**Hand-over: one-hand cutter for plastic tube**

I spent the day with a hardware chain and two of its plumbing customers. They want a hand cutter for PEX, polyethylene, polybutylene and CPVC water tube. It should sit in the middle of the price range: clearly better than the bargain tools, but still an easy purchase for a tradesman. Plan for 100,000 a year.

What they need:

- **Tube:** copper tube sizes from 1/2 to 1-1/4 in, which are 15.9, 22.2, 28.6 and 34.9 mm outside diameter.
- **Cut:** square and uncrushed, because the ends go into push-fit fittings. A plumber may make a hundred cuts a day, often on a ladder with the other hand on the tube. The fewer hand movements per cut, the better.
- **Strength:** people squeeze hard on CPVC. The tool must take 300 N at the middle of the grip without bending for good.
- **Blades:** changed on site without tools. Freeing the blade should take no more than 20 N of thumb force. A fitted blade must stay in against a 150 N pull, and it must not be possible to free it by accident during a cut.
- **Carrying:** it lives in a tool pouch, so it must stay shut with the edge covered. No longer than 240 mm shut, and no heavier than 250 g.
- **Surroundings:** wet, dusty building sites, and cold vans overnight.

We have the usual means of a hand-tool firm: our own assembly, packing, moulding, general machining and grinding. Regular suppliers cover forgings, die and investment castings, pressings, turned parts, wire forms, sintered parts, extrusions, rubber, heat treatment, plating and painting.

**Design reasoning**

## What the hand can give

The largest tube, 34.9 mm, settles the jaw, and the 300 N squeeze settles the strength. With the tube's centre 53 mm from the pivot and the hand at 85 mm, the edge gets 300 × 85 / 53 = 480 N. The pivot carries the sum, about 780 N.

| Choice | For | Against | Result |
|---|---|---|---|
| Plain lever, 85 : 53 | One squeeze per cut, few pieces | Full hand force on hard tube | Chosen |
| Ratchet | Less force per squeeze | A 40° cut in 8° bites needs five squeezes | Too slow for a hundred cuts a day |
| Plain lever, hand at 106 mm | 600 N at the edge | Open grips stand about 130 mm apart | Too wide for one hand |

At 85 mm from the pivot, the outsides of the grips stand about 108 mm apart fully open, and 97 mm when the blade first touches the largest tube. That is still a long reach for a small hand.

## Getting the tube in, and the edge through

The body ends in a hooked cradle, so the tube cannot slip out forward. The blade handle passes through a window in the body and swings 49°. This leaves 36 mm between the hook's tip and the edge. The handle's head then meets the end of the window.

The cradle has two lips about 1.5 mm thick, close on either side of the cut, so that the wall is sheared and not folded. Between them is a 1.85 mm slit for a 1.45 mm blade, 0.2 mm free on each side when centred. The blade's 0.15 mm of play in the handle's slot lets its tip lean about 0.3 mm, so its sides may rub on the lips; the widths of slot and slit have to be worked out together. When latched, the edge lies 1.7 mm beyond the cradle wall, so the tube is fully parted and the edge is covered. A cross rib stops the handle 1° later, with about 0.8 mm left between the blade's tip corner and the slit's floor.

## Holding a blade that must also come out

| Mounting | Verdict |
|---|---|
| Hole in the blade, on the pivot | The pivot must come apart for every change |
| Two screws | Needs a tool, and the screws get lost on site |
| Fork over the pivot, locked by a tooth | Pulls straight out, and the pivot stays assembled: chosen |

The cutting load must stay off the lock. The tang lies in a slot between the slot's floor and a hardened 4 mm pin behind the blade's back, with 0.1 mm of play in all. The pin is 22.5 mm from the pivot and pushes with 300 × 85 / 22.5 = 1,130 N. The slot's floor takes the difference, 650 N, near the pivot. The lock only resists a pull along the blade.

The lock is a small rocker whose tooth drops through an eye in the tang. Its holding face leans 39° from square to the blade. At 34° the force would pass through the rocker's pin, so a pull draws this tooth further in.

## A button that works only with the jaws open

The red button sits over the pivot. One of its legs presses the rocker's tail, 5.5 mm from the rocker's pin; the tooth is about 8 mm out on the other side. The button's stroke is 2.2 mm, of which 0.3 mm is idle, so the tooth rises 1.9 × 8 / 5.5 = 2.8 mm. It needs 2.2 mm to clear the blade.

The rocker turns with the handle, so its tail lies under the leg only when the jaws are open. Before that, a shelf on the handle blocks the leg. If the button is still held as the jaws shut, the shelf's ramp lifts it.

A thumb rarely presses in the middle of a 32 mm button. A stem on the button therefore slides in the hollow pivot shaft, and a spring lies under each end.

## Opening and staying shut

A torsion spring round the handle's hub opens the jaws, so the other hand can stay on the tube. A latch in the body's tail hooks over a pin in the other handle, 126 mm from the pivot, and its lip reaches 1.2 mm under that pin. A squeeze of 0.6° moves the pin 1.3 mm and frees it. A knock on the knob alone does not. An O-ring on the latch's pin keeps it folded during work.

## Materials and processes at 100,000 a year

Glass-filled nylon would be lighter and cheaper for the two handles, but at roughly 8 GPa against 71 for aluminium it flexes far more. The blade has only 0.2 mm on each side in the slit. Die casting also pays for its tools at this volume.

| Piece | Material | Process | What it asks of the shape |
|---|---|---|---|
| Body, blade handle | Aluminium A380 | Die cast with slides; pivot fits and saw cuts machined; powder coated | Draft, even walls, cored grips, room for the saws |
| Blade | Stainless 420, 54 HRC | Blanked from strip, hardened, ground | Rounded corners, bevels that run out freely |
| Pivot shaft | 42CrMo4 | Cold headed, knurled, drilled, tapped, hardened, ground, nickel-plated | Small head, tapered hollow |
| Lock hook | Sintered steel | Pressed, sintered, hardened, sealed with resin, nickel-plated | One outline along its pin |
| Button, latch | Acetal | Injection moulded | Even walls, draft, cored stem and knob |
| Springs | Stainless 302 | Coiled | Room for the coils to tighten |

Bought parts are the M4 × 6 pivot screw, the O-ring, two 3 mm tail pins, the 2 mm hook pin and the hardened 4 mm blade pin.

The tool may never be oiled, and a rocker that rusts and sticks may not lock the blade. The springs, the pins and the pivot screw are therefore stainless, and the shaft and the rocker nickel-plated; their sizes are those after plating. All of this costs more than blackened steel. The stainless blade pin has at least 46 HRC, where a plain one has 60. A 300 N squeeze may press a flat into it, but one less than 0.01 mm deep.

Stainless wire is about a tenth less stiff than carbon steel, so the button needs 11 × 0.9 = 10 N. The opening spring gives about 3.3 N·mm per degree. Wound 30° with the jaws open, it still turns the handle with 100 N·mm, against at most 45 from the weight of handle and blade. Squeezed shut, it is wound 80° and gives 260 N·mm, which puts 1,200 MPa into wire with a strength of about 1,800. That covers a single squeeze; the spring's fatigue life has yet to be worked out, and its coil must grow if that falls short.

## Order of assembly

1. Push the O-ring into the latch, and pin the latch into the body's tail.
2. Press the blade pin into the handle with a gauge strip in the slot. Add the hook, its spring and its pin, then the opening spring, wound up behind its rib.
3. Pass the handle through the window at 37°. Press in the shaft and lock its screw.
4. Set the button springs, snap the button in, and press in the catch pin.
5. The blade could go in before the hook, but the line pushes it in last with the jaws open. That tries the lock on every tool.

## Check against the brief

| Target | Verdict |
|---|---|
| Tube to 34.9 mm | Met: 36 mm mouth |
| Few hand movements | One squeeze, if 480 N parts 34.9 mm CPVC: not shown. That force must be measured before release, and the lever changed if it is higher. Reach for small hands to be tested |
| Square, uncrushed ends | To be tested on every size, CPVC first |
| 300 N at mid-grip | To be tested: local peaks estimated at 140 MPa against a yield of 160 |
| Change without tools, 20 N at most | No tools: met. Force to be tested, estimated at 10 N |
| Blade holds 150 N | To be tested: estimated 440 MPa in the tooth's root against 640 |
| No accidental release in a cut | Missed in one corner: see below |
| Stays shut, edge covered | Met: lip 1.2 mm under the pin, edge 1.7 mm behind the cradle wall |
| 240 mm, 250 g | Met: 213 mm, 220 g |
| Wet, dust, cold; a hundred cuts a day | To be tested, the plated shaft and rocker for rust first |
| Middle price | Not costed |

Weak spots, none of them settled yet:

- From about 38° open, a tug on the blade with the button held down can work the half-lifted tooth out. The largest tube is first touched at about 40°, so this overlaps the very start of its cut. The shelf's ramp must be steeper, so that the button can no longer half-lift the tooth once any tube is touched, and the button's leg broader, as the ramp then pushes it harder sideways. Slope and leg have to be worked out together and tried, so that a held button rises and does not jam.
- The castings have little strength in hand. More section would add mass, but 30 g is free, and it must go wherever the 300 N test bends them.
- Once painted, the closing stop leaves only about 0.2 mm at its ribs beyond what the latch needs, so its ribs must be gauged on the first castings.
- The web under the hook's tooth is 1.1 mm thick. If the first castings don't fill there, the tooth must be shorter and its pocket shallower.

Still open, as the model that follows doesn't have this change:

- Blade lock: holds up both casting tools, the button's mould and the release.

design.py (build123d, millimetres) builds the pieces and their assembly, and ends with product, the parts list, where each made piece names the folder of its shop programs. Its other words: bodies: what moves as one, the first standing still; joins: how the copies of a body hold; joints: a tree, each at 0 in the pose drawn; after: joints that move first; holds_by: the pair that keeps a setting, or hand, or load; flexible: thin and springy; stops: copies that meet at the end of a range; followers: pushed along until they touch; springs: their two ends; order: each copy with the way it comes from, and how far; show: about six seconds of the product at work; stands: false if it is held, hung or bolted down; comes_out: pulls right out; yearly: how many are made in a year; spec: the ratings, loads, sizes and flows of such a product; turn: leaves its place by turning.

FILE: design.py
"""Single-stroke cutter for plastic tube, with a push-button blade change and a tail latch."""
from functools import cache
from math import radians, tan

from build123d import *

# Frame of the pieces: origin on the pivot, y toward the hook, z toward the button. Corners are (x, y, radius).

LEAN, PIVOT_HEIGHT = 1.3, 131.4
OPEN, SQUEEZE = 49, 1  # swing of the blade handle each way from its latched place; open, the mouth is 36 mm
DRAFT, POCKET_DRAFT, SLIDE_DRAFT, CHANNEL_DRAFT, PLASTIC_DRAFT = 1.5, 3, 1.2, 2, 1
EDGE, BACK_RADIUS, PANEL_RISE, PANEL_BLEND = 0.8, 3.8, 0.6, 2
RIB, CORE_RADIUS, ROOT_RADIUS, SLIDE_END = 2.2, 1, 0.5, 60

# Pivot and pins
BORE, CORED_BORE, SHAFT_PLAY, PRESS = 6, 4.6, 0.04, 0.03
CHEEK_FACE, END_PLAY = 8.4, 0.15  # the hub runs between machined, unpainted faces inside the cheeks
SHAFT_HEAD, SHAFT_HEAD_HIGH, KNURL, KNURL_LONG, SHAFT_LEAD = 8, 1.3, 6.1, 2.3, (0.8, 0.3)
GUIDE, GUIDE_DEPTH, GUIDE_LEAD, GUIDE_DRAFT = 4, 10.6, 0.4, 0.55  # the shaft's hollow, which tapers as the button's stem does
SHAFT_THREAD, SHAFT_THREAD_DEPTH, SHAFT_HOLE, SHAFT_HOLE_DEPTH = 4, 7.2, 3.3, 8.5
SHANK = 22.2  # it stands 0.3 proud, so its screw cannot pinch the cheeks
TAIL_PIN, PIN_LEAD = 3, 4.2
LATCH_PIN_AT, CATCH_PIN_AT = (6.2, -123.3), (-23.8, -123.8)

# Blade
BLADE_EDGE, BLADE_BACK, BLADE_TIP, BEVEL_WIDTH = -11.6, 11.6, 76, 5.5
BLADE_HOLES = [(-0.7, 61.8, 6.2), (5.8, 53.3, 4.3), (-0.7, 71.3, 4.3)]
BLADE, BEVEL_ANGLE, HONE_ANGLE, TANG_LAND, TANG_TAPER = 1.45, 6, 12.5, 0.6, 15  # both faces are ground
HEEL, TANG_SIDE, TANG_END, FORK, FLARE = 28, -6, -6.5, 6.1, 0.5
EYE_AT, EYE, EYE_RADIUS = (6.1, 20.7), (4.2, 5), 0.6  # takes the lock hook's tooth
BLADE_OUTLINE = [
    (BLADE_BACK, BLADE_TIP, 8), (BLADE_EDGE, BLADE_TIP - 0.6, 1.2), (BLADE_EDGE, HEEL + 1, 0.8), (TANG_SIDE, HEEL, 1.5),
    (TANG_SIDE, 0, 10), (TANG_SIDE + FLARE, TANG_END, 0.9), (-FORK / 2 - FLARE, TANG_END, 0.9), (-FORK / 2, -2, 5), (-FORK / 2, BORE / 2, 3),
    (FORK / 2, BORE / 2, 3), (FORK / 2, -2, 5), (FORK / 2 + 3 * FLARE, TANG_END, 1.2), (BLADE_BACK - 3 * FLARE, TANG_END, 1.2), (BLADE_BACK, -2, 5)]

# Blade handle
HANDLE_HALF, WEB, CHANNEL_HALF, HUB_HALF, HUB_STOCK = 7.1, 2.6, 4.6, CHEEK_FACE - END_PLAY / 2, 0.4
FRONT_HUB, REAR_HUB, THRUST = 12, 13.5, 11
HEAD_SIDE, HEAD_BOSS, HEAD_TOP, STOP_Y = 17, 18.5, 27, -39
HANDLE_BACK = [(-13.7, 23, 0), (-15.6, 4, 40), (-16, -52, 340), (-34, -125.8, 0)]
HANDLE_FRONT = [(-22.6, -130.2, 1.5), (-17.1, -115, 60), (-4.3, -65, 250), (0.1, -35, 6), (HEAD_SIDE, -9, 8), (HEAD_SIDE, 17.5, 3),
                (HEAD_BOSS, 20.5, 3), (HEAD_BOSS, HEAD_TOP, 4), (-9, HEAD_TOP, 3)]
HANDLE_PANEL_BACK = [(-16.9, -27.2, 0), (-18.5, -61, 260), (-32, -115.8, 0)]
HANDLE_PANEL_FRONT = [(-20, -112.5, 3), (-8.2, -66, 150), (-4.5, -45, 3), (-11.6, -31.6, 4)]
FIELD = [(-19, -31.5, 0), (-34, -112, 0), (-23.4, -109.2, 2), (-12.8, -66, 150), (-9.3, -46, 2)]
RIDGES = [((-18.5, -45.6), (-12.3, -55.2)), ((-20, -56.8), (-14.4, -65.8)), ((-21.6, -68.4), (-17.4, -75.3)),
          ((-24, -80.3), (-17.6, -75.6)), ((-26, -89.1), (-19.6, -88.2)), ((-28.6, -100), (-22.3, -99.1))]
FIELD_FROM, RIDGE = 2.5, 1.8
RIB_X, LUG_X, RECESS_TOP, RECESS_END, LEG_LEVEL = 14.2, 10.8, 23.6, -16.5, 5.5
RECESS = [(-10, RECESS_TOP, 6), (-9.8, -1, 20), (-8.4, RECESS_END, 2), (8, RECESS_END, 2), (RIB_X, -7.5, 5)]
FRONT_RECESS = [*RECESS, (RIB_X, 7.8, 1.2), (LUG_X, 7.8, 1), (LUG_X, 19.2, 2), (6, 19.2, 0.8), (6, 9, 0.8), (3.8, 8.2, 1),
                (2.2, 3, 0), (0.3, 3, 0), (0.3, RECESS_TOP, 1.5)]  # leaves two lugs for the hook pin
REAR_RECESS = [*RECESS, (RIB_X, 17.5, 2), (9, 19, 3), (9, RECESS_TOP, 1.5)]  # houses the opening spring
SHELF, SHELF_RAMP = 9.7, 45  # radius of the shelf that blocks the button until the jaws are open

# The blade's seat is sawn from the side that lies inside the body. The tang slides between the slot's floor and a hardened pin.
SLOT, SLOT_FLOOR, SLOT_END, SLOT_SAW, FUNNEL, FUNNEL_ANGLE = 1.6, TANG_SIDE - 0.05, 0, 70, 1.4, 35
BLADE_PIN = 4
BLADE_PIN_AT = (BLADE_BACK + 0.05 + BLADE_PIN / 2, 22.5)

# Body
CHEEK, WINDOW_HALF = 11, 8
BODY_BACK = [(19.5, 27, 0), (26.6, 2.6, 5.5), (17.4, -19.5, 95), (17.4, -88, 700), (15.1, -128.8, 0)]
KNOB_NOTCH = [(2, -114.8, 2), (6.8, -109.8, 4), (2.9, -105, 2)]
JAW_BACK = [(-21.2, 16.8, 50), (-27.7, 67.5, 11)]
JAW_TOP = [(-17.5, 79.2, 24), (9.4, 82.2, 7), (15, 77, 2), (13.4, 74.9, 1.6)]
CRADLE = [(-9.9, 72.2, 20), (-9.9, 37.5, 20)]  # takes tube up to 1-1/4 in CTS, 34.9 mm outside
BODY_FRONT = [(0.6, -131.7, 1.5), *KNOB_NOTCH, (3.1, -76, 300), (-1.4, -41.5, 100), *JAW_BACK, *JAW_TOP, *CRADLE]
BODY_PANEL_BACK = [(18.3, -27.6, 0), (17.9, -88, 700), (16.1, -121.2, 0)]
BODY_PANEL_FRONT = [(9.6, -118.6, 5), (5.4, -114.6, 3), (5.4, -78, 300), (1.4, -45, 3), (12.4, -31, 4)]
STEP_FOOT = [(-15.3, 27, 0), (-19.7, 64.8, 10), (-5.8, 82.2, 10), (25, 85.3, 0), (25, 95, 0), (-40, 95, 0), (-40, 27, 0)]
STEP_LEVEL, STEP_LEAN = 7.5, 55  # the slope from the band along the cradle down to the hook's flank
FLANK = [(29, CHEEK, 0), (43, 8.7, 40), (90, 8.1, 0), (90, 15, 0), (29, 15, 0)]  # (y, z) of what thins the hook, depth
LABEL_AT, LABEL_SIZE, LABEL_TURN, LABEL_DEPTH = (13.5, 15.1), (9, 3.4), 18, 0.3
LIP_HALF, HOLLOW_HALF = 2.3, 6.4
HOOK_HOLLOW = [(SLIDE_END, 80, 0), (-16, 76.2, 12), (-24.3, 66.5, 8), (-19, 26, 0), (SLIDE_END, 23, 0)]
LIP_END = [(SLIDE_END, 42, 0), (-2, 40, 0), (-2, 28, 0), (SLIDE_END, 26, 0)]
SLIT, SLIT_RADIUS, SLIT_FLOOR, SLIT_FROM, SLIT_TO = 1.85, 18, -20.5, 26, 79
FACING, FACING_AT = 70, (-21.5, -7.3)  # the disc cutter that faces the cheeks

# Button, in a frame turned by OVAL_TURN
OVAL_TURN, OVAL_Y, OVAL_CENTRES, BUTTON_WIDTH, BUTTON_PLAY = 3, -1.4, 15.6, 16.7, 0.4
RIM_WIDTH, RIM_TOP, RIM_SLOPE, RIM_DRAFT = 21.2, 13.9, 3.5, 6
PAD_Y, PAD_SIZE, PAD_RISE = -5.9, (20.5, 14.5), 0.35
FLOOR, SHAFT_SEAT, BUTTON_TOP, BUTTON_WALL, TRAVEL = 9.9, 10.9, 16.1, 1.5, 2.2
SKIRT, ROOF = FLOOR + TRAVEL, BUTTON_TOP - BUTTON_WALL
STEM, STEM_CORE, STEM_END = GUIDE - 0.08, 2, 4  # slides in the pivot shaft and keeps the button level
LEG, LEG_END, LEG_SLIT, BARB, LEG_HOLE = 4, 6.8, 1, 0.8, (2.4, 4.8)  # two snap legs; the right one presses the lock hook
IDLE = 0.4  # between that leg and what lies under it
BUTTON_WIRE, BUTTON_COIL, BUTTON_FITTED, SPRING_PITCH, SPIGOT = 0.4, 5.2, ROOF - FLOOR, 22, 3.3  # a spring under each end

# Lock hook; its outline lies about its pin, along the blade and toward the button
HOOK_WIDTH, HOOK_Y, HOOK_Z, HOOK_PIN, HOOK_PRESS, HOOK_BORE, HOOK_HUB, HOOK_LIFT = 3, 10.7, 4.5, 2, 0.02, 2.1, 4.6, 20
HOOK_X, TAIL, TOOTH = EYE_AT[0] - HOOK_WIDTH / 2, LEG_END - IDLE - HOOK_Z, -6
HOOK_OUTLINE = [
    (-5.9, TAIL + 0.3, 0.5), (-5.9, 0.4, 0.5), (0, -1.9, 3), (7.6, -2.6, 1), (9, -3.85, 0.5), (7.25, TOOTH, 0.2), (8.5, TOOTH, 0.5),
    (12, -3.7, 0.5), (12, -2.2, 1), (8.8, -0.5, 3), (1, -0.5, 0)]
HOOK_POCKET = [(EYE_AT[0] + side * (HOOK_WIDTH + 0.5) / 2, y, r) for side, y, r in [(-1, 7.5, 1.7), (1, 7.5, 1.7), (1, 23.8, 1), (-1, 23.8, 1)]]
HOOK_PIN_LONG, HOOK_LEAD = 16, 2.8  # the pin is pressed in flush

# Latch, about its pin
LATCH_HALF, LATCH_HUB, HUB_REACH, LATCH_EYE, LATCH_WALL, FOLD = 3, 8, 7.5, 3.2, 1.6, 78
RING_CORD, RING_SEAT, RING_SEAT_DEPTH = 1.5, 5.5, 1.8  # an O-ring in the hub grips the pin and brakes the latch
GROOVE, GROOVE_ENDS = 2, [(-5.3, 0.4), (-21, 1.9)]
KNOB_AT, KNOB, KNOB_TOP = (-14.2, -0.7), 6.4, 13
CATCH_X, CATCH_Y = CATCH_PIN_AT[0] - LATCH_PIN_AT[0], CATCH_PIN_AT[1] - LATCH_PIN_AT[1]
# A ramp lifts the nose over the catch pin; its lip reaches 1.2 under the pin, so only a squeeze of the handles frees it.
NOSE = [(CATCH_X + x, CATCH_Y + y, r) for x, y, r in [(-4.3, 2.9, 0.8), (-1.65, -2.7, 1.2), (-0.3, -2.7, 0.4), (-0.3, 1, 0)]]
LATCH_STOP = [(-5.2, -2.4, 0.5), (-4.7, -5.54, 0.3), (-2.9, -5.17, 0.3), (0, -2, 0)]  # a heel that rests on the body's end wall
LATCH_OUTLINE = [(0, 3.1, 0), (-27, 5.4, 6), (-32, 4.6, 3), *NOSE, (-26.8, 2.4, 1.5), (-23, 2, 1.5), (-21.2, -1.1, 1.5), *LATCH_STOP]

# Torsion springs; wrap in degrees, first and second are the legs
OPENER_TURN, OPENER_Z, KEEPER_TURN, KEEPER_X = 21, -6.55, 0.9, HOOK_X + 5.45
OPENER = dict(wire=1.3, radius=8.3, pitch=1.33, wrap=900 - OPENER_TURN, first=22.1, second=11)
KEEPER = dict(wire=0.6, radius=1.5, pitch=0.63, wrap=1089, first=6.5, second=6.4, toe=1.5, toe_radius=1, left=True)


def turned(x, y, degrees):
    return tuple(Vector(x, y).rotate(Axis.Z, degrees))[:2]


def rib(y, root, tip):
    """Corners of a cross rib in a grip's channel."""
    flare = abs(root - tip) * tan(radians(DRAFT))
    return [(root, y + RIB / 2 + flare, 1.5), (tip, y + RIB / 2, 0.6), (tip, y - RIB / 2, 0.6), (root, y - RIB / 2 - flare, 1.5)]


SPRINGS_AT = [turned(0, OVAL_Y + side * SPRING_PITCH / 2, OVAL_TURN) for side in (1, -1)]
# What the opening spring's long leg sweeps. On the loose handle that leg rests, wound up, on the end of it, 3 degrees past open.
LEG_WAY = [*((*turned(OPENER["radius"] + OPENER["wire"] / 2, y, OPENER_TURN + OPEN + 3), 0) for y in (-30, -8)),
           (8, -12.5, 0), (30, -27, 0)]
# The window ends at the opening stop, and its first rib is the closing stop.
WINDOW = [(-SLIDE_END, 31.5, 0), (35, 28.8, 0), (35, -1.6, 0), (*turned(HEAD_SIDE, 16.5, -OPEN), 0.8), (*turned(HEAD_SIDE, 12, -OPEN), 2),
          (14.4, -19.5, 75), *rib(STOP_Y, 14.4, 0.27), *rib(-61, 14.4, 5), *rib(-82, 14.4, 6), (12.4, -126.6, 1.5), (-SLIDE_END, -141.5, 0)]
CHANNEL = [(SLIDE_END, -19, 0), (-13, -21, 1.5), *rib(STOP_Y, -14.1, 3), *rib(-63, -16.8, -7), *rib(-85, -21.8, -12.5),
           (-32, -124.4, 1.5), (SLIDE_END, -162, 0)]


def outline(corners):
    """A flat face with rounded corners."""
    with BuildSketch() as sketch:
        with BuildLine():
            FilletPolyline([c[:2] for c in corners], radius=[c[2] for c in corners], close=True)
        make_face()
    return sketch.face()


def prism(face, low, high, taper):
    """A face raised from low to high, its sides leaning in by taper."""
    with BuildPart() as solid:
        extrude(Pos(0, 0, low) * face, high - low)
        draft(solid.faces().sort_by(Axis.Z)[1:-1], Plane.XY.offset(low), taper)
    return solid.part


def slab(back, front, half):
    """The front half of a grip: drafted from the parting, its back well rounded."""
    spine = Wire.make_polygon([(x, y, half) for x, y, _ in back], close=False)
    with BuildPart() as solid:
        add(prism(outline(back + front), 0, half, DRAFT))
        top = solid.faces().sort_by(Axis.Z)[-1]
        fillet(top.edges().filter_by(lambda e: max(spine.distance_to(e @ t) for t in (0, 0.5, 1)) < 3), BACK_RADIUS)
    return solid.part


def softened(half, radius):
    """A front half with all its sharp edges above the parting rounded."""
    faces = [(face, face.edges()) for face in half.faces()]

    def sharp(edge):
        first, second = (face.normal_at(edge @ 0.5) for face, edges in faces if edge in edges)
        return edge.center().Z > 0.1 and first.get_angle(second) > 45
    return half.fillet(radius, half.edges().filter_by(sharp))


def cored(corners, low, high, way, lean=SLIDE_DRAFT):
    """The room that a slide leaves between two levels; it widens toward x = way."""
    slope = way * tan(radians(lean))
    with BuildPart() as room:
        extrude(outline(corners), 2 * CHEEK, both=True)
        split(bisect_by=Plane((0, 0, high), z_dir=(-slope, 0, 1)), keep=Keep.BOTTOM)
        split(bisect_by=Plane((0, 0, low), z_dir=(slope, 0, 1)), keep=Keep.TOP)
        fillet(room.edges().filter_by(lambda e: abs((e % 0.5).Z) < 0.5 and abs(e.center().X) < SLIDE_END - 1), CORE_RADIUS)
    return room.part


@cache
def body_cores():
    """The window with the grip's channel, and the two hollows beside the cradle's lips."""
    hollow = cored(HOOK_HOLLOW, LIP_HALF, HOLLOW_HALF, 1)
    return [cored(WINDOW, -WINDOW_HALF, WINDOW_HALF, -1), hollow, hollow.mirror(Plane.XY), cored(LIP_END, -2 * LIP_HALF, 2 * LIP_HALF, 1)]


@cache
def handle_core():
    return cored(CHANNEL, -CHANNEL_HALF, CHANNEL_HALF, 1, CHANNEL_DRAFT)


def funnel():
    """The room that a slide leaves at the mouth of the blade's slot."""
    with BuildPart() as room:
        with BuildSketch(Plane.XZ.offset(FUNNEL - HEAD_TOP)), Locations((SLOT_FLOOR + 0.1, 0)):
            Rectangle(HEAD_BOSS - SLOT_FLOOR, SLOT - 0.2, align=(Align.MIN, Align.CENTER))
        extrude(amount=-SLIDE_END / 2, taper=-FUNNEL_ANGLE)
    return room.part


def oval(z):
    return Plane(Rot(0, 0, OVAL_TURN) * Pos(0, OVAL_Y, z))


@cache
def body_casting():
    with BuildPart() as relief:
        add(prism(outline(STEP_FOOT), STEP_LEVEL, CHEEK + 0.5, -STEP_LEAN))
        extrude(Plane.YZ * outline(FLANK), SLIDE_END, both=True, mode=Mode.INTERSECT)
    with BuildPart() as blank:
        add(slab(BODY_BACK, BODY_FRONT, CHEEK))
        add(relief.part, mode=Mode.SUBTRACT)
    with BuildPart() as rim:
        with BuildSketch(oval(CHEEK)):
            SlotCenterToCenter(OVAL_CENTRES, RIM_WIDTH, rotation=90)
        extrude(amount=5, taper=RIM_DRAFT)
        split(bisect_by=oval(RIM_TOP).rotated((RIM_SLOPE, 0, 0)), keep=Keep.BOTTOM)
        fillet(rim.faces().sort_by(Axis.Z)[-1].edges(), EDGE)
    with BuildPart() as pocket:  # for the button; on its floor are a seat for the shaft's head and spigots for the springs
        with BuildSketch(oval(FLOOR)):
            SlotCenterToCenter(OVAL_CENTRES, BUTTON_WIDTH + 2 * BUTTON_PLAY, rotation=90)
        extrude(amount=BUTTON_TOP - FLOOR, taper=-POCKET_DRAFT)
        with BuildSketch(Plane.XY.offset(FLOOR)):
            Circle(SHAFT_HEAD / 2 + 1)
        extrude(amount=SHAFT_SEAT - FLOOR, taper=RIM_DRAFT, mode=Mode.SUBTRACT)
        with BuildSketch(Plane.XY.offset(FLOOR)), Locations(SPRINGS_AT):
            Circle(SPIGOT / 2)
        extrude(amount=BUTTON_FITTED - TRAVEL - 0.7, taper=RIM_DRAFT, mode=Mode.SUBTRACT)
        fillet(pocket.faces().sort_by(Axis.Z)[0].edges(), ROOT_RADIUS)
    with BuildPart() as body:
        add(softened(blank.solid(), EDGE))
        add(softened(slab(BODY_PANEL_BACK, BODY_PANEL_FRONT, CHEEK + PANEL_RISE), PANEL_BLEND))
        with Locations((*LATCH_PIN_AT, CHEEK)):
            Cone(PIN_LEAD / 2 - 1, PIN_LEAD / 2 + 1, 2, mode=Mode.SUBTRACT)
        mirror(about=Plane.XY)
        add(body_cores(), mode=Mode.SUBTRACT)
        add(rim.part)
        cheek = body.faces().filter_by_position(Axis.Z, CHEEK - 0.01, CHEEK + 0.01).sort_by(SortBy.AREA)[-1]
        fillet(cheek.inner_wires().sort_by(Axis.Y)[-1].edges(), ROOT_RADIUS)
        add(pocket.part, mode=Mode.SUBTRACT)
        with BuildSketch(oval(WINDOW_HALF - 0.5)):  # holes for the button's legs
            with GridLocations(BUTTON_WIDTH + 0.5 - LEG_HOLE[0], 0, 2, 1):
                RectangleRounded(*LEG_HOLE, ROOT_RADIUS)
        extrude(amount=SHAFT_SEAT - WINDOW_HALF, taper=-POCKET_DRAFT, mode=Mode.SUBTRACT)
        with BuildSketch(Plane.XY.offset(CHEEK - LABEL_DEPTH)):
            with Locations(LABEL_AT):
                RectangleRounded(*LABEL_SIZE, 0.5, rotation=LABEL_TURN)
        extrude(amount=LABEL_DEPTH, taper=-RIM_DRAFT, mode=Mode.SUBTRACT)
    return body.part


def make_body():
    with BuildPart() as body:
        add(body_casting())
        Hole(BORE / 2)
        with Locations(LATCH_PIN_AT):
            Hole((TAIL_PIN - PRESS) / 2)
        with Locations(FACING_AT):
            Cylinder(FACING / 2, 2 * CHEEK_FACE, mode=Mode.SUBTRACT)
        with BuildSketch():  # the sawn slit
            with Locations((SLIT_FLOOR, SLIT_FROM)):
                RectangleRounded(SLIDE_END, SLIT_TO - SLIT_FROM, SLIT_RADIUS, align=Align.MIN)
        extrude(amount=SLIT / 2, both=True, mode=Mode.SUBTRACT)
    return body.part


def recess(corners, hub):
    """What thins one side of the handle's head to a web round its hub."""
    with BuildSketch() as plan:
        add(outline(corners))
        Circle(hub / 2, mode=Mode.SUBTRACT)
        if roots := plan.vertices().filter_by(lambda v: abs(Vector(v).length - hub / 2) < 0.01 and v.Y > 1):
            fillet(roots, EDGE)
    with BuildPart() as room:
        add(prism(plan.face(), WEB, HUB_HALF + 1, -POCKET_DRAFT))
        fillet(room.faces().sort_by(Axis.Z)[0].edges(), ROOT_RADIUS)
    return room.part


def shelf():
    """It lies under the button's right leg until the jaws are open. Its ramp lifts a button that is still held as they shut."""
    foot = Rot(0, 0, OVAL_TURN + OPEN) * Pos(0, OVAL_Y - LEG / 2, LEG_END - TRAVEL)
    with BuildPart() as block:
        with BuildSketch(Plane.XY.offset(WEB)):
            Circle(SHELF)
            with Locations(Pos(0, 0, TRAVEL - LEG_END) * foot):
                Rectangle(2 * SHELF, 2 * SHELF, align=(Align.MIN, Align.MAX), mode=Mode.INTERSECT)
        extrude(amount=LEG_END - IDLE - WEB, taper=POCKET_DRAFT)
        split(bisect_by=Plane(foot * Rot(-SHELF_RAMP, 0, 0)), keep=Keep.BOTTOM)
    return block.part

@cache
def handle_casting():
    with BuildPart() as field:  # sunk into the grip's panel, between its ridges
        add(prism(outline(FIELD), FIELD_FROM, CHEEK, -POCKET_DRAFT))
        for start, end in RIDGES:
            with BuildSketch(Plane.XY.offset(FIELD_FROM)):
                SlotArc(Edge.make_line(start, end), RIDGE)
            extrude(amount=HANDLE_HALF, taper=POCKET_DRAFT, mode=Mode.SUBTRACT)
    with BuildPart() as handle:
        add(softened(slab(HANDLE_PANEL_BACK, HANDLE_PANEL_FRONT, HANDLE_HALF + PANEL_RISE), PANEL_BLEND))
        add(field.part, mode=Mode.SUBTRACT)
        add(softened(slab(HANDLE_BACK, HANDLE_FRONT, HANDLE_HALF), EDGE))
        with Locations((*CATCH_PIN_AT, HANDLE_HALF)):
            Cone(PIN_LEAD / 2 - 1, PIN_LEAD / 2 + 1, 2, mode=Mode.SUBTRACT)
        with BuildSketch(Plane.XY.offset(HANDLE_HALF)):  # runs against the cheek
            Circle(THRUST / 2)
        extrude(amount=HUB_HALF - HANDLE_HALF, taper=RIM_DRAFT)
        mirror(about=Plane.XY)
        extrude(handle.faces().sort_by(Axis.Z)[-1], HUB_STOCK, taper=RIM_DRAFT)
        add(recess(FRONT_RECESS, FRONT_HUB), mode=Mode.SUBTRACT)
        add(shelf())
        for room in (recess(REAR_RECESS, REAR_HUB), prism(outline(LEG_WAY), LEG_LEVEL, CHEEK, -POCKET_DRAFT)):
            add(room.mirror(Plane.XY), mode=Mode.SUBTRACT)
        with BuildSketch():  # cored holes for the pivot and the blade pin
            Circle(CORED_BORE / 2)
            with Locations(BLADE_PIN_AT):
                Circle(BLADE_PIN / 2 - 0.7)
        extrude(amount=CHEEK, both=True, taper=-POCKET_DRAFT, mode=Mode.SUBTRACT)
        add(prism(outline(HOOK_POCKET), HOOK_Z + TOOTH, CHEEK, -POCKET_DRAFT), mode=Mode.SUBTRACT)  # the hook's tooth rests on its floor
        add([handle_core(), funnel()], mode=Mode.SUBTRACT)
    return handle.part


def make_blade_handle():
    saw_x = SLOT_FLOOR + SLOT_SAW / 2
    with BuildPart() as handle:
        add(handle_casting())
        split(bisect_by=Plane.XY.offset(HUB_HALF), keep=Keep.BOTTOM)
        Hole(BORE / 2)
        for place, pin in [(CATCH_PIN_AT, TAIL_PIN), (BLADE_PIN_AT, BLADE_PIN)]:
            with Locations(place):
                Hole((pin - PRESS) / 2)
        with Locations(Plane.YZ.offset(HEAD_SIDE) * Pos(HOOK_Y, HOOK_Z)):  # through both lugs
            CounterSinkHole((HOOK_PIN - HOOK_PRESS) / 2, HOOK_LEAD / 2, HEAD_SIDE + 1, 90)
        with BuildSketch():  # the sawn blade slot
            SlotArc(Edge.make_line((saw_x, SLOT_END), (saw_x, HEAD_TOP + 5)), SLOT_SAW)
        extrude(amount=SLOT / 2, both=True, mode=Mode.SUBTRACT)
    return handle.part


def bevels():
    """Each grind as (x, half thickness there, angle): the main bevel, and the honed edge."""
    return [(BLADE_EDGE, BLADE / 2 - BEVEL_WIDTH * tan(radians(BEVEL_ANGLE)), BEVEL_ANGLE), (BLADE_EDGE, 0, HONE_ANGLE)]


def make_blade():
    with BuildPart() as blade:
        with BuildSketch():
            add(outline(BLADE_OUTLINE))
            for x, y, d in BLADE_HOLES:
                with Locations((x, y)):
                    Circle(d / 2, mode=Mode.SUBTRACT)
            with Locations(EYE_AT):
                RectangleRounded(*EYE, EYE_RADIUS, mode=Mode.SUBTRACT)
        extrude(amount=BLADE / 2)
        split(bisect_by=Plane((0, TANG_END, TANG_LAND / 2)).rotated((TANG_TAPER, 0, 0)), keep=Keep.BOTTOM)  # leads into the slot
        for x, z, angle in bevels():
            split(bisect_by=Plane((x, 0, z)).rotated((0, -angle, 0)), keep=Keep.BOTTOM)
        mirror(about=Plane.XY)
    return blade.part


def hook_section():
    with BuildSketch() as section:
        add(outline(HOOK_OUTLINE))
        Circle(HOOK_HUB / 2)
    return section.face()


def make_lock_hook():  # a rocker: the button tips its tooth out of the blade's eye
    with BuildPart() as hook:
        extrude(hook_section(), HOOK_WIDTH)
        Hole(HOOK_BORE / 2)
    return hook.part


def leg_slits():
    """The gaps in the button's skirt that let its legs spring."""
    with BuildPart() as slits:
        with BuildSketch(Plane((0, OVAL_Y, SKIRT))), GridLocations(BUTTON_WIDTH - BUTTON_WALL, LEG + LEG_SLIT, 2, 2):
            Rectangle(2 * BUTTON_WALL, LEG_SLIT)
        extrude(amount=RIM_TOP - SKIRT, taper=PLASTIC_DRAFT)
        fillet(slits.edges().filter_by(Axis.X).group_by(Axis.Z)[-1], 0.4)
    return slits.part


def make_button():
    outer, inner = BUTTON_WIDTH / 2, BUTTON_WIDTH / 2 - BUTTON_WALL
    with BuildPart() as legs:  # their barbs catch under the cheek
        with BuildSketch(Plane.XZ.offset(-OVAL_Y)):
            Polygon((inner, SKIRT), (inner + 0.2, LEG_END), (outer, LEG_END), (outer + BARB, CHEEK_FACE - 0.3), (outer + BARB, CHEEK_FACE),
                    (outer + 0.06, CHEEK_FACE), (outer, SKIRT), align=None)
        extrude(amount=LEG / 2, both=True)
        draft(legs.faces().filter_by(Axis.Y), Plane.XY.offset(SKIRT), -PLASTIC_DRAFT)
        mirror(about=Plane.YZ)
    with BuildPart() as button:
        with BuildSketch(Plane((0, OVAL_Y, SKIRT))):
            SlotCenterToCenter(OVAL_CENTRES, 2 * outer, rotation=90)
        extrude(amount=BUTTON_TOP - SKIRT, taper=PLASTIC_DRAFT)
        fillet(button.faces().sort_by(Axis.Z)[-1].edges(), 0.5)
        with BuildSketch(Plane((0, PAD_Y, BUTTON_TOP))):
            SlotOverall(*PAD_SIZE, rotation=90)
        extrude(amount=PAD_RISE, taper=30)
        with BuildSketch(Plane((0, OVAL_Y, SKIRT))):  # hollow, with a cored stem
            SlotCenterToCenter(OVAL_CENTRES, 2 * inner, rotation=90)
        extrude(amount=ROOF - SKIRT, taper=PLASTIC_DRAFT, mode=Mode.SUBTRACT)
        with BuildSketch(Plane.XY.offset(ROOF).reverse()):
            Circle(STEM / 2)
        extrude(amount=ROOF - STEM_END, taper=GUIDE_DRAFT)
        fillet(button.edges().filter_by_position(Axis.Z, ROOF - 0.01, ROOF + 0.01), ROOT_RADIUS)
        with BuildSketch(Plane.XY.offset(STEM_END)):
            Circle(STEM_CORE / 2)
        extrude(amount=ROOF - STEM_END, taper=GUIDE_DRAFT, mode=Mode.SUBTRACT)
        add(leg_slits(), mode=Mode.SUBTRACT)
        add(legs.part)
    return button.part


def make_latch():
    with BuildSketch() as bar:
        add(outline(LATCH_OUTLINE))
        with Locations((CATCH_X + 0.05, CATCH_Y)):  # the catch pin's seat
            Circle(TAIL_PIN / 2 + 0.05, mode=Mode.SUBTRACT)
    with BuildPart() as latch:
        add(prism(bar.face(), 0, LATCH_HALF, PLASTIC_DRAFT))
        mirror(about=Plane.XY)
        for centre, d, reaches in [((0, 0), LATCH_HUB, (HUB_REACH, -HUB_REACH)), (KNOB_AT, KNOB, (KNOB_TOP, -LATCH_HALF))]:
            for reach in reaches:
                with BuildSketch(), Locations(centre):
                    Circle(d / 2)
                extrude(amount=reach, taper=PLASTIC_DRAFT)
        fillet(latch.faces().sort_by(Axis.Z)[-1].edges(), ROOT_RADIUS)
        with Locations(Plane.XY.reverse().offset(HUB_REACH)):
            CounterBoreHole(LATCH_EYE / 2, RING_SEAT / 2, RING_SEAT_DEPTH)
        with BuildSketch(Plane.XY.offset(-LATCH_HALF)):  # knob and bar are cored from behind
            with Locations(KNOB_AT):
                Circle(KNOB / 2 - LATCH_WALL)
        extrude(amount=LATCH_HALF + KNOB_TOP - LATCH_WALL, taper=PLASTIC_DRAFT, mode=Mode.SUBTRACT)
        with BuildSketch(Plane.XY.offset(-LATCH_HALF)):
            SlotArc(Edge.make_line(*GROOVE_ENDS), GROOVE)
        extrude(amount=2 * LATCH_HALF - LATCH_WALL, taper=PLASTIC_DRAFT, mode=Mode.SUBTRACT)
    return latch.part


def make_pivot_shaft():  # knurled into the front cheek, hollow for the button's stem, tapped M4 from behind
    with BuildPart() as shaft:
        with BuildSketch():
            Circle((BORE - SHAFT_PLAY) / 2)
        extrude(amount=SHANK - KNURL_LONG)
        chamfer(shaft.edges().sort_by(Axis.Z)[0], *SHAFT_LEAD, reference=shaft.faces().filter_by(GeomType.CYLINDER)[0])
        for d, length in [(KNURL, KNURL_LONG), (SHAFT_HEAD, SHAFT_HEAD_HIGH)]:
            with BuildSketch(shaft.faces().sort_by(Axis.Z)[-1]):
                Circle(d / 2)
            extrude(amount=length)
        fillet(shaft.edges().sort_by(Axis.Z)[-1], 0.4)
        with Locations((0, 0, SHANK + SHAFT_HEAD_HIGH - GUIDE_DEPTH / 2)):
            Cone(GUIDE / 2 - GUIDE_DEPTH * tan(radians(GUIDE_DRAFT)), GUIDE / 2, GUIDE_DEPTH, mode=Mode.SUBTRACT)
        chamfer(shaft.faces().sort_by(Axis.Z)[-1].inner_wires()[0].edges(), GUIDE_LEAD)
        with Locations(Plane.XY.reverse()):
            CounterBoreHole(SHAFT_HOLE / 2, SHAFT_THREAD / 2, SHAFT_THREAD_DEPTH, SHAFT_HOLE_DEPTH)
    return shaft.part


def wire_path(radius, pitch, wrap, first, second, toe=0, toe_radius=0, left=False, **_):
    """The centre line of a torsion spring about z. Its coil starts on +x, and a toe turns up from its second leg."""
    hand = -1 if left else 1
    out = Vector(0, hand).rotate(Axis.Z, hand * wrap)
    with BuildLine() as path:
        Line((radius, -hand * first), (radius, 0))
        coil = Helix(pitch, pitch * wrap / 360, radius, lefthand=left)
        leg = Line(coil @ 1, coil @ 1 + out * second)
        if toe:
            bend = TangentArc(leg @ 1, leg @ 1 + (out + Vector(0, 0, 1)) * toe_radius, tangent=out)
            Line(bend @ 1, bend @ 1 + Vector(0, 0, toe))
    return path.wire()


def wound(sizes):
    path = wire_path(**sizes)
    with BuildPart() as spring:
        with BuildSketch(Plane(path @ 0, z_dir=path % 0)):
            Circle(sizes["wire"] / 2)
        sweep(path=path)
    return spring.part


def make_opening_spring():  # round the hub
    return wound(OPENER)


def make_hook_spring():  # round the hook pin
    return wound(KEEPER)


def make_button_spring():  # under each end of the button
    """The room that its coils fill."""
    with BuildPart() as spring:
        Cylinder(BUTTON_COIL / 2, BUTTON_FITTED, align=(Align.CENTER, Align.CENTER, Align.MIN))
        Hole(BUTTON_COIL / 2 - BUTTON_WIRE)
    return spring.part


def make_dowel(d, length):
    with BuildPart() as dowel:
        Cylinder(d / 2, length, align=(Align.CENTER, Align.CENTER, Align.MIN))
        chamfer(dowel.edges().filter_by(GeomType.CIRCLE), d / 10)
    return dowel.part


def make_pivot_screw():  # on the rear cheek
    """ISO 7380 M4 x 6"""
    with BuildPart() as screw:
        with BuildSketch(Plane.XZ):
            with BuildLine():
                Polyline((1.55, 2.2), (0, 2.2), (0, -6), (1.55, -6), (2, -5.5), (2, 0), (3.8, 0), (3.8, 0.35))
                RadiusArc((1.55, 2.2), (3.8, 0.35), 4.4)
            make_face()
        revolve()
        with BuildSketch(Plane.XY.offset(2.2)):
            RegularPolygon(1.25, 6, major_radius=False)
        extrude(amount=-1.3, mode=Mode.SUBTRACT)
    return screw.part


def make_latch_ring():
    """O-ring 3 x 1.5, NBR 70, drawn round; fitted, it is squeezed by a sixth"""
    with BuildPart() as ring:
        Torus((TAIL_PIN + RING_CORD) / 2, RING_CORD / 2)
    return ring.part


POSE = Pos(0, 0, PIVOT_HEIGHT) * Rot(90, 0, 0) * Rot(0, 0, LEAN)
HOOK_PLACE = POSE * Location(Plane.YZ.offset(HOOK_X)) * Pos(HOOK_Y, HOOK_Z)
OPENER_PLACE = POSE * Pos(0, 0, OPENER_Z) * Rot(0, 0, OPENER_TURN)
KEEPER_PLACE = HOOK_PLACE * Pos(0, 0, KEEPER_X - HOOK_X) * Rot(0, 0, KEEPER_TURN - 90) * Rot(180, 0, 0)


def at(*point, place=POSE):
    return list((place * Pos(*point)).position)


def way(*direction):
    return list(Vector(at(*direction)) - Vector(at(0, 0, 0)))


def tip(sizes, place, end):
    return at(wire_path(**sizes) @ end, place=place)


if __name__ == "__main__":
    assembly = Compound(children=[
        POSE * make_body(),  # Body-1
        POSE * make_blade_handle(),  # Blade handle-1
        POSE * make_blade(),  # Blade-1
        POSE * Pos(0, 0, SHAFT_SEAT - SHANK) * make_pivot_shaft(),  # Pivot shaft-1
        POSE * Pos(0, 0, SHAFT_SEAT - SHANK) * Rot(180, 0, 0) * make_pivot_screw(),  # Pivot screw-1
        OPENER_PLACE * make_opening_spring(),  # Opening spring-1
        HOOK_PLACE * make_lock_hook(),  # Lock hook-1
        HOOK_PLACE * Pos(0, 0, HEAD_SIDE - 0.15 - HOOK_PIN_LONG - HOOK_X) * make_dowel(HOOK_PIN, HOOK_PIN_LONG),  # Hook pin-1
        KEEPER_PLACE * make_hook_spring(),  # Hook spring-1
        POSE * Pos(*BLADE_PIN_AT, -7) * make_dowel(BLADE_PIN, 14),  # Blade pin-1
        POSE * Rot(0, 0, OVAL_TURN) * make_button(),  # Button-1
        POSE * Pos(*SPRINGS_AT[0], FLOOR) * make_button_spring(),  # Button spring-1
        POSE * Pos(*SPRINGS_AT[1], FLOOR) * make_button_spring(),  # Button spring-2
        POSE * Pos(*LATCH_PIN_AT) * make_latch(),  # Latch-1
        POSE * Pos(*LATCH_PIN_AT, RING_SEAT_DEPTH / 2 - HUB_REACH) * make_latch_ring(),  # Latch ring-1
        POSE * Pos(*LATCH_PIN_AT, -10) * make_dowel(TAIL_PIN, 20),  # Latch pin-1
        POSE * Pos(*CATCH_PIN_AT, -7) * make_dowel(TAIL_PIN, 14),  # Catch pin-1
    ])

FRONT, BEHIND = way(0, 0, 1), way(0, 0, -1)
ENTRY = 37  # the angle at which the handle's head passes through the body's window
product = {
    "name": "Plastic tubing cutter",
    "yearly": 100000,
    "pieces": {
        "Body": {"folder": "body", "material": "aluminium A380", "finish": "black paint"},  # powder coat
        "Blade handle": {"folder": "blade_handle", "material": "aluminium A380", "finish": "black paint"},  # powder coat
        "Blade": {"folder": "blade", "material": "stainless steel 420", "finish": "stainless steel"},
        "Pivot shaft": {"folder": "pivot_shaft", "material": "alloy steel 42CrMo4", "finish": "steel"},  # nickel-plated
        "Lock hook": {"folder": "lock_hook", "material": "sintered steel", "finish": "steel"},  # sealed with resin, then nickel-plated
        "Button": {"folder": "button", "material": "acetal (POM)", "finish": "#dc3a3c plastic"},
        "Latch": {"folder": "latch", "material": "acetal (POM)", "finish": "#dc3a3c plastic"},
        "Opening spring": {"folder": "opening_spring", "material": "stainless steel 302", "finish": "stainless steel", "flexible": True},
        "Hook spring": {"folder": "hook_spring", "material": "stainless steel 302", "finish": "stainless steel", "flexible": True},
        "Button spring": {"folder": "button_spring", "material": "stainless steel 302", "finish": "stainless steel"},
        "Pivot screw": {"bought": "ISO7380 M4x6", "material": "stainless steel A2", "finish": "stainless steel"},
        "Latch ring": {"bought": "ORING 3x1.5", "material": "NBR", "finish": "black rubber"},
        "Hook pin": {"bought": "ISO2338 2x16", "material": "stainless steel A1", "finish": "stainless steel"},
        "Blade pin": {"bought": "hardened stainless dowel pin ISO 8734 4 x 14, C1", "material": "stainless steel 420", "finish": "stainless steel"},
        "Latch pin": {"bought": "ISO2338 3x20", "material": "stainless steel A1", "finish": "stainless steel"},
        "Catch pin": {"bought": "ISO2338 3x14", "material": "stainless steel A1", "finish": "stainless steel"},
    },
    "bodies": {
        "body": ["Body-1"],
        "handle": ["Blade handle-1", "Hook pin-1", "Hook spring-1", "Opening spring-1", "Blade pin-1", "Catch pin-1"],
        "blade": ["Blade-1"],
        "hook": ["Lock hook-1"],
        "button": ["Button-1"],
        "latch": ["Latch-1", "Latch ring-1"],
    },
    "joins": [["Latch pin-1", "Body-1", "press"], ["Catch pin-1", "Blade handle-1", "press"], ["Hook pin-1", "Blade handle-1", "press"],
              ["Blade pin-1", "Blade handle-1", "press"], ["Pivot shaft-1", "Body-1", "press"], ["Button-1", "Body-1", "snap"],
              ["Pivot screw-1", "Pivot shaft-1", "glue"]],  # the glue is thread locker
    "joints": [
        {"name": "latch", "type": "hinge", "on": "body", "moves": "latch", "at": at(*LATCH_PIN_AT, 0), "axis": BEHIND, "range": [0, FOLD],
         "after": {"jaws": -SQUEEZE}, "holds_by": ["Latch ring-1", "Latch pin-1"]},
        {"name": "jaws", "type": "hinge", "on": "body", "moves": "handle", "at": at(0, 0, 0), "axis": BEHIND, "range": [-SQUEEZE, OPEN],
         "after": {"latch": FOLD}, "holds_by": ["Latch-1", "Catch pin-1"]},
        {"name": "button", "type": "slide", "on": "body", "moves": "button", "at": at(0, 0, FLOOR), "axis": BEHIND, "range": [0, TRAVEL],
         "after": {"latch": FOLD, "jaws": OPEN}},  # the handle's shelf blocks it until the jaws are open
        {"name": "hook", "type": "hinge", "on": "handle", "moves": "hook", "at": at(EYE_AT[0], HOOK_Y, HOOK_Z), "axis": way(1, 0, 0),
         "range": [0, HOOK_LIFT]},  # it has no upper stop of its own: the button's stroke ends its lift
        {"name": "blade", "type": "slide", "on": "handle", "moves": "blade", "at": at(0, 0, 0), "axis": way(0, 1, 0), "range": [0, 35],
         "after": {"latch": FOLD, "jaws": OPEN, "button": TRAVEL}, "comes_out": True,
         "holds_by": ["Lock hook-1", "Blade-1"]},  # the hook holds it only when it is home; elsewhere the fingers do
    ],
    "followers": [{"joint": "hook", "between": ["Lock hook-1", "Button-1"], "toward": -1}],
    "stops": [
        {"joint": "jaws", "at": OPEN, "between": ["Blade handle-1", "Body-1"]},
        {"joint": "jaws", "at": -SQUEEZE, "between": ["Blade handle-1", "Body-1"]},
        {"joint": "latch", "at": 0, "between": ["Latch-1", "Body-1"]},
        {"joint": "latch", "at": FOLD, "between": ["Latch-1", "Body-1"]},
        {"joint": "button", "at": 0, "between": ["Button-1", "Body-1"]},
        {"joint": "button", "at": TRAVEL, "between": ["Button-1", "Body-1"]},
        {"joint": "hook", "at": 0, "between": ["Lock hook-1", "Blade handle-1"]},
        {"joint": "blade", "at": 0, "between": ["Blade-1", "Pivot shaft-1"]},
    ],
    "springs": [
        {"copy": "Opening spring-1", "from": ["body", tip(OPENER, OPENER_PLACE, 0)], "to": ["handle", tip(OPENER, OPENER_PLACE, 1)]},
        {"copy": "Hook spring-1", "from": ["handle", tip(KEEPER, KEEPER_PLACE, 0)], "to": ["hook", tip(KEEPER, KEEPER_PLACE, 1)]},
        *[{"copy": f"Button spring-{n}", "from": ["body", at(*place, FLOOR)], "to": ["button", at(*place, ROOF)]} for n, place in enumerate(SPRINGS_AT, 1)],
    ],

    "order": [
        {"put": ["Body-1"]},
        {"group": "latch", "steps": [{"put": ["Latch-1"]}, {"put": ["Latch ring-1"], "from": BEHIND, "travel": 5}]},
        {"put": ["@latch"], "from": way(-1, 0, 0), "travel": 20},
        {"put": ["Latch pin-1"], "from": FRONT, "travel": 25},
        {"group": "cutter", "steps": [
            {"put": ["Blade handle-1"]},
            {"put": ["Blade pin-1"], "from": FRONT, "travel": 18},  # with a gauge strip in the slot
            {"put": ["Blade-1"], "from": way(0, 1, 0), "travel": 40},  # the factory pushes it in last, with the jaws open
            {"put": ["Lock hook-1"], "path": [way(0, 0.5, 0.8), way(0, 0, 12)]},
            {"put": ["Hook spring-1"], "from": FRONT, "travel": 10},
            {"put": ["Hook pin-1"], "from": way(1, 0, 0), "travel": 20},
            {"put": ["Opening spring-1"], "from": BEHIND, "travel": 10}]},  # wound up until its long leg drops behind the rib, where it stays
        {"put": ["@cutter"], "turn": {"at": at(0, 0, 0), "axis": BEHIND, "angle": ENTRY}, "from": way(*turned(0, -1, -ENTRY), 0), "travel": 110},
        {"put": ["Pivot shaft-1"], "from": FRONT, "travel": 30},
        {"put": ["Pivot screw-1"], "from": BEHIND, "travel": 10},
        {"put": ["Button spring-1", "Button spring-2"], "from": FRONT, "travel": 10},
        {"put": ["Button-1"], "from": FRONT, "travel": 15},
        {"put": ["Catch pin-1"], "from": FRONT, "travel": 18},
    ],
    "show": [
        {"move": {"jaws": -SQUEEZE}, "seconds": 0.2}, {"move": {"latch": FOLD}, "seconds": 0.6}, {"move": {"jaws": OPEN}, "seconds": 0.7},
        {"move": {"button": TRAVEL}, "seconds": 0.3}, {"move": {"blade": 33}, "seconds": 0.6},
        {"move": {"blade": 0}, "seconds": 0.6}, {"move": {"button": 0}, "seconds": 0.3},
        {"move": {"jaws": 0}, "seconds": 1}, {"move": {"jaws": OPEN}, "seconds": 0.6},
        {"move": {"jaws": -SQUEEZE}, "seconds": 1}, {"move": {"latch": 0}, "seconds": 0.6}, {"move": {"jaws": 0}, "seconds": 0.2},
    ],
    "stands": False,
    "spec": {"size": [57, None, 216], "grams": 220,
             "loads": [{"joint": "jaws", "newtons": 300}, {"on": "Blade-1", "newtons": 150, "way": way(0, 1, 0), "at": at(3, 50, 0)}]},
}
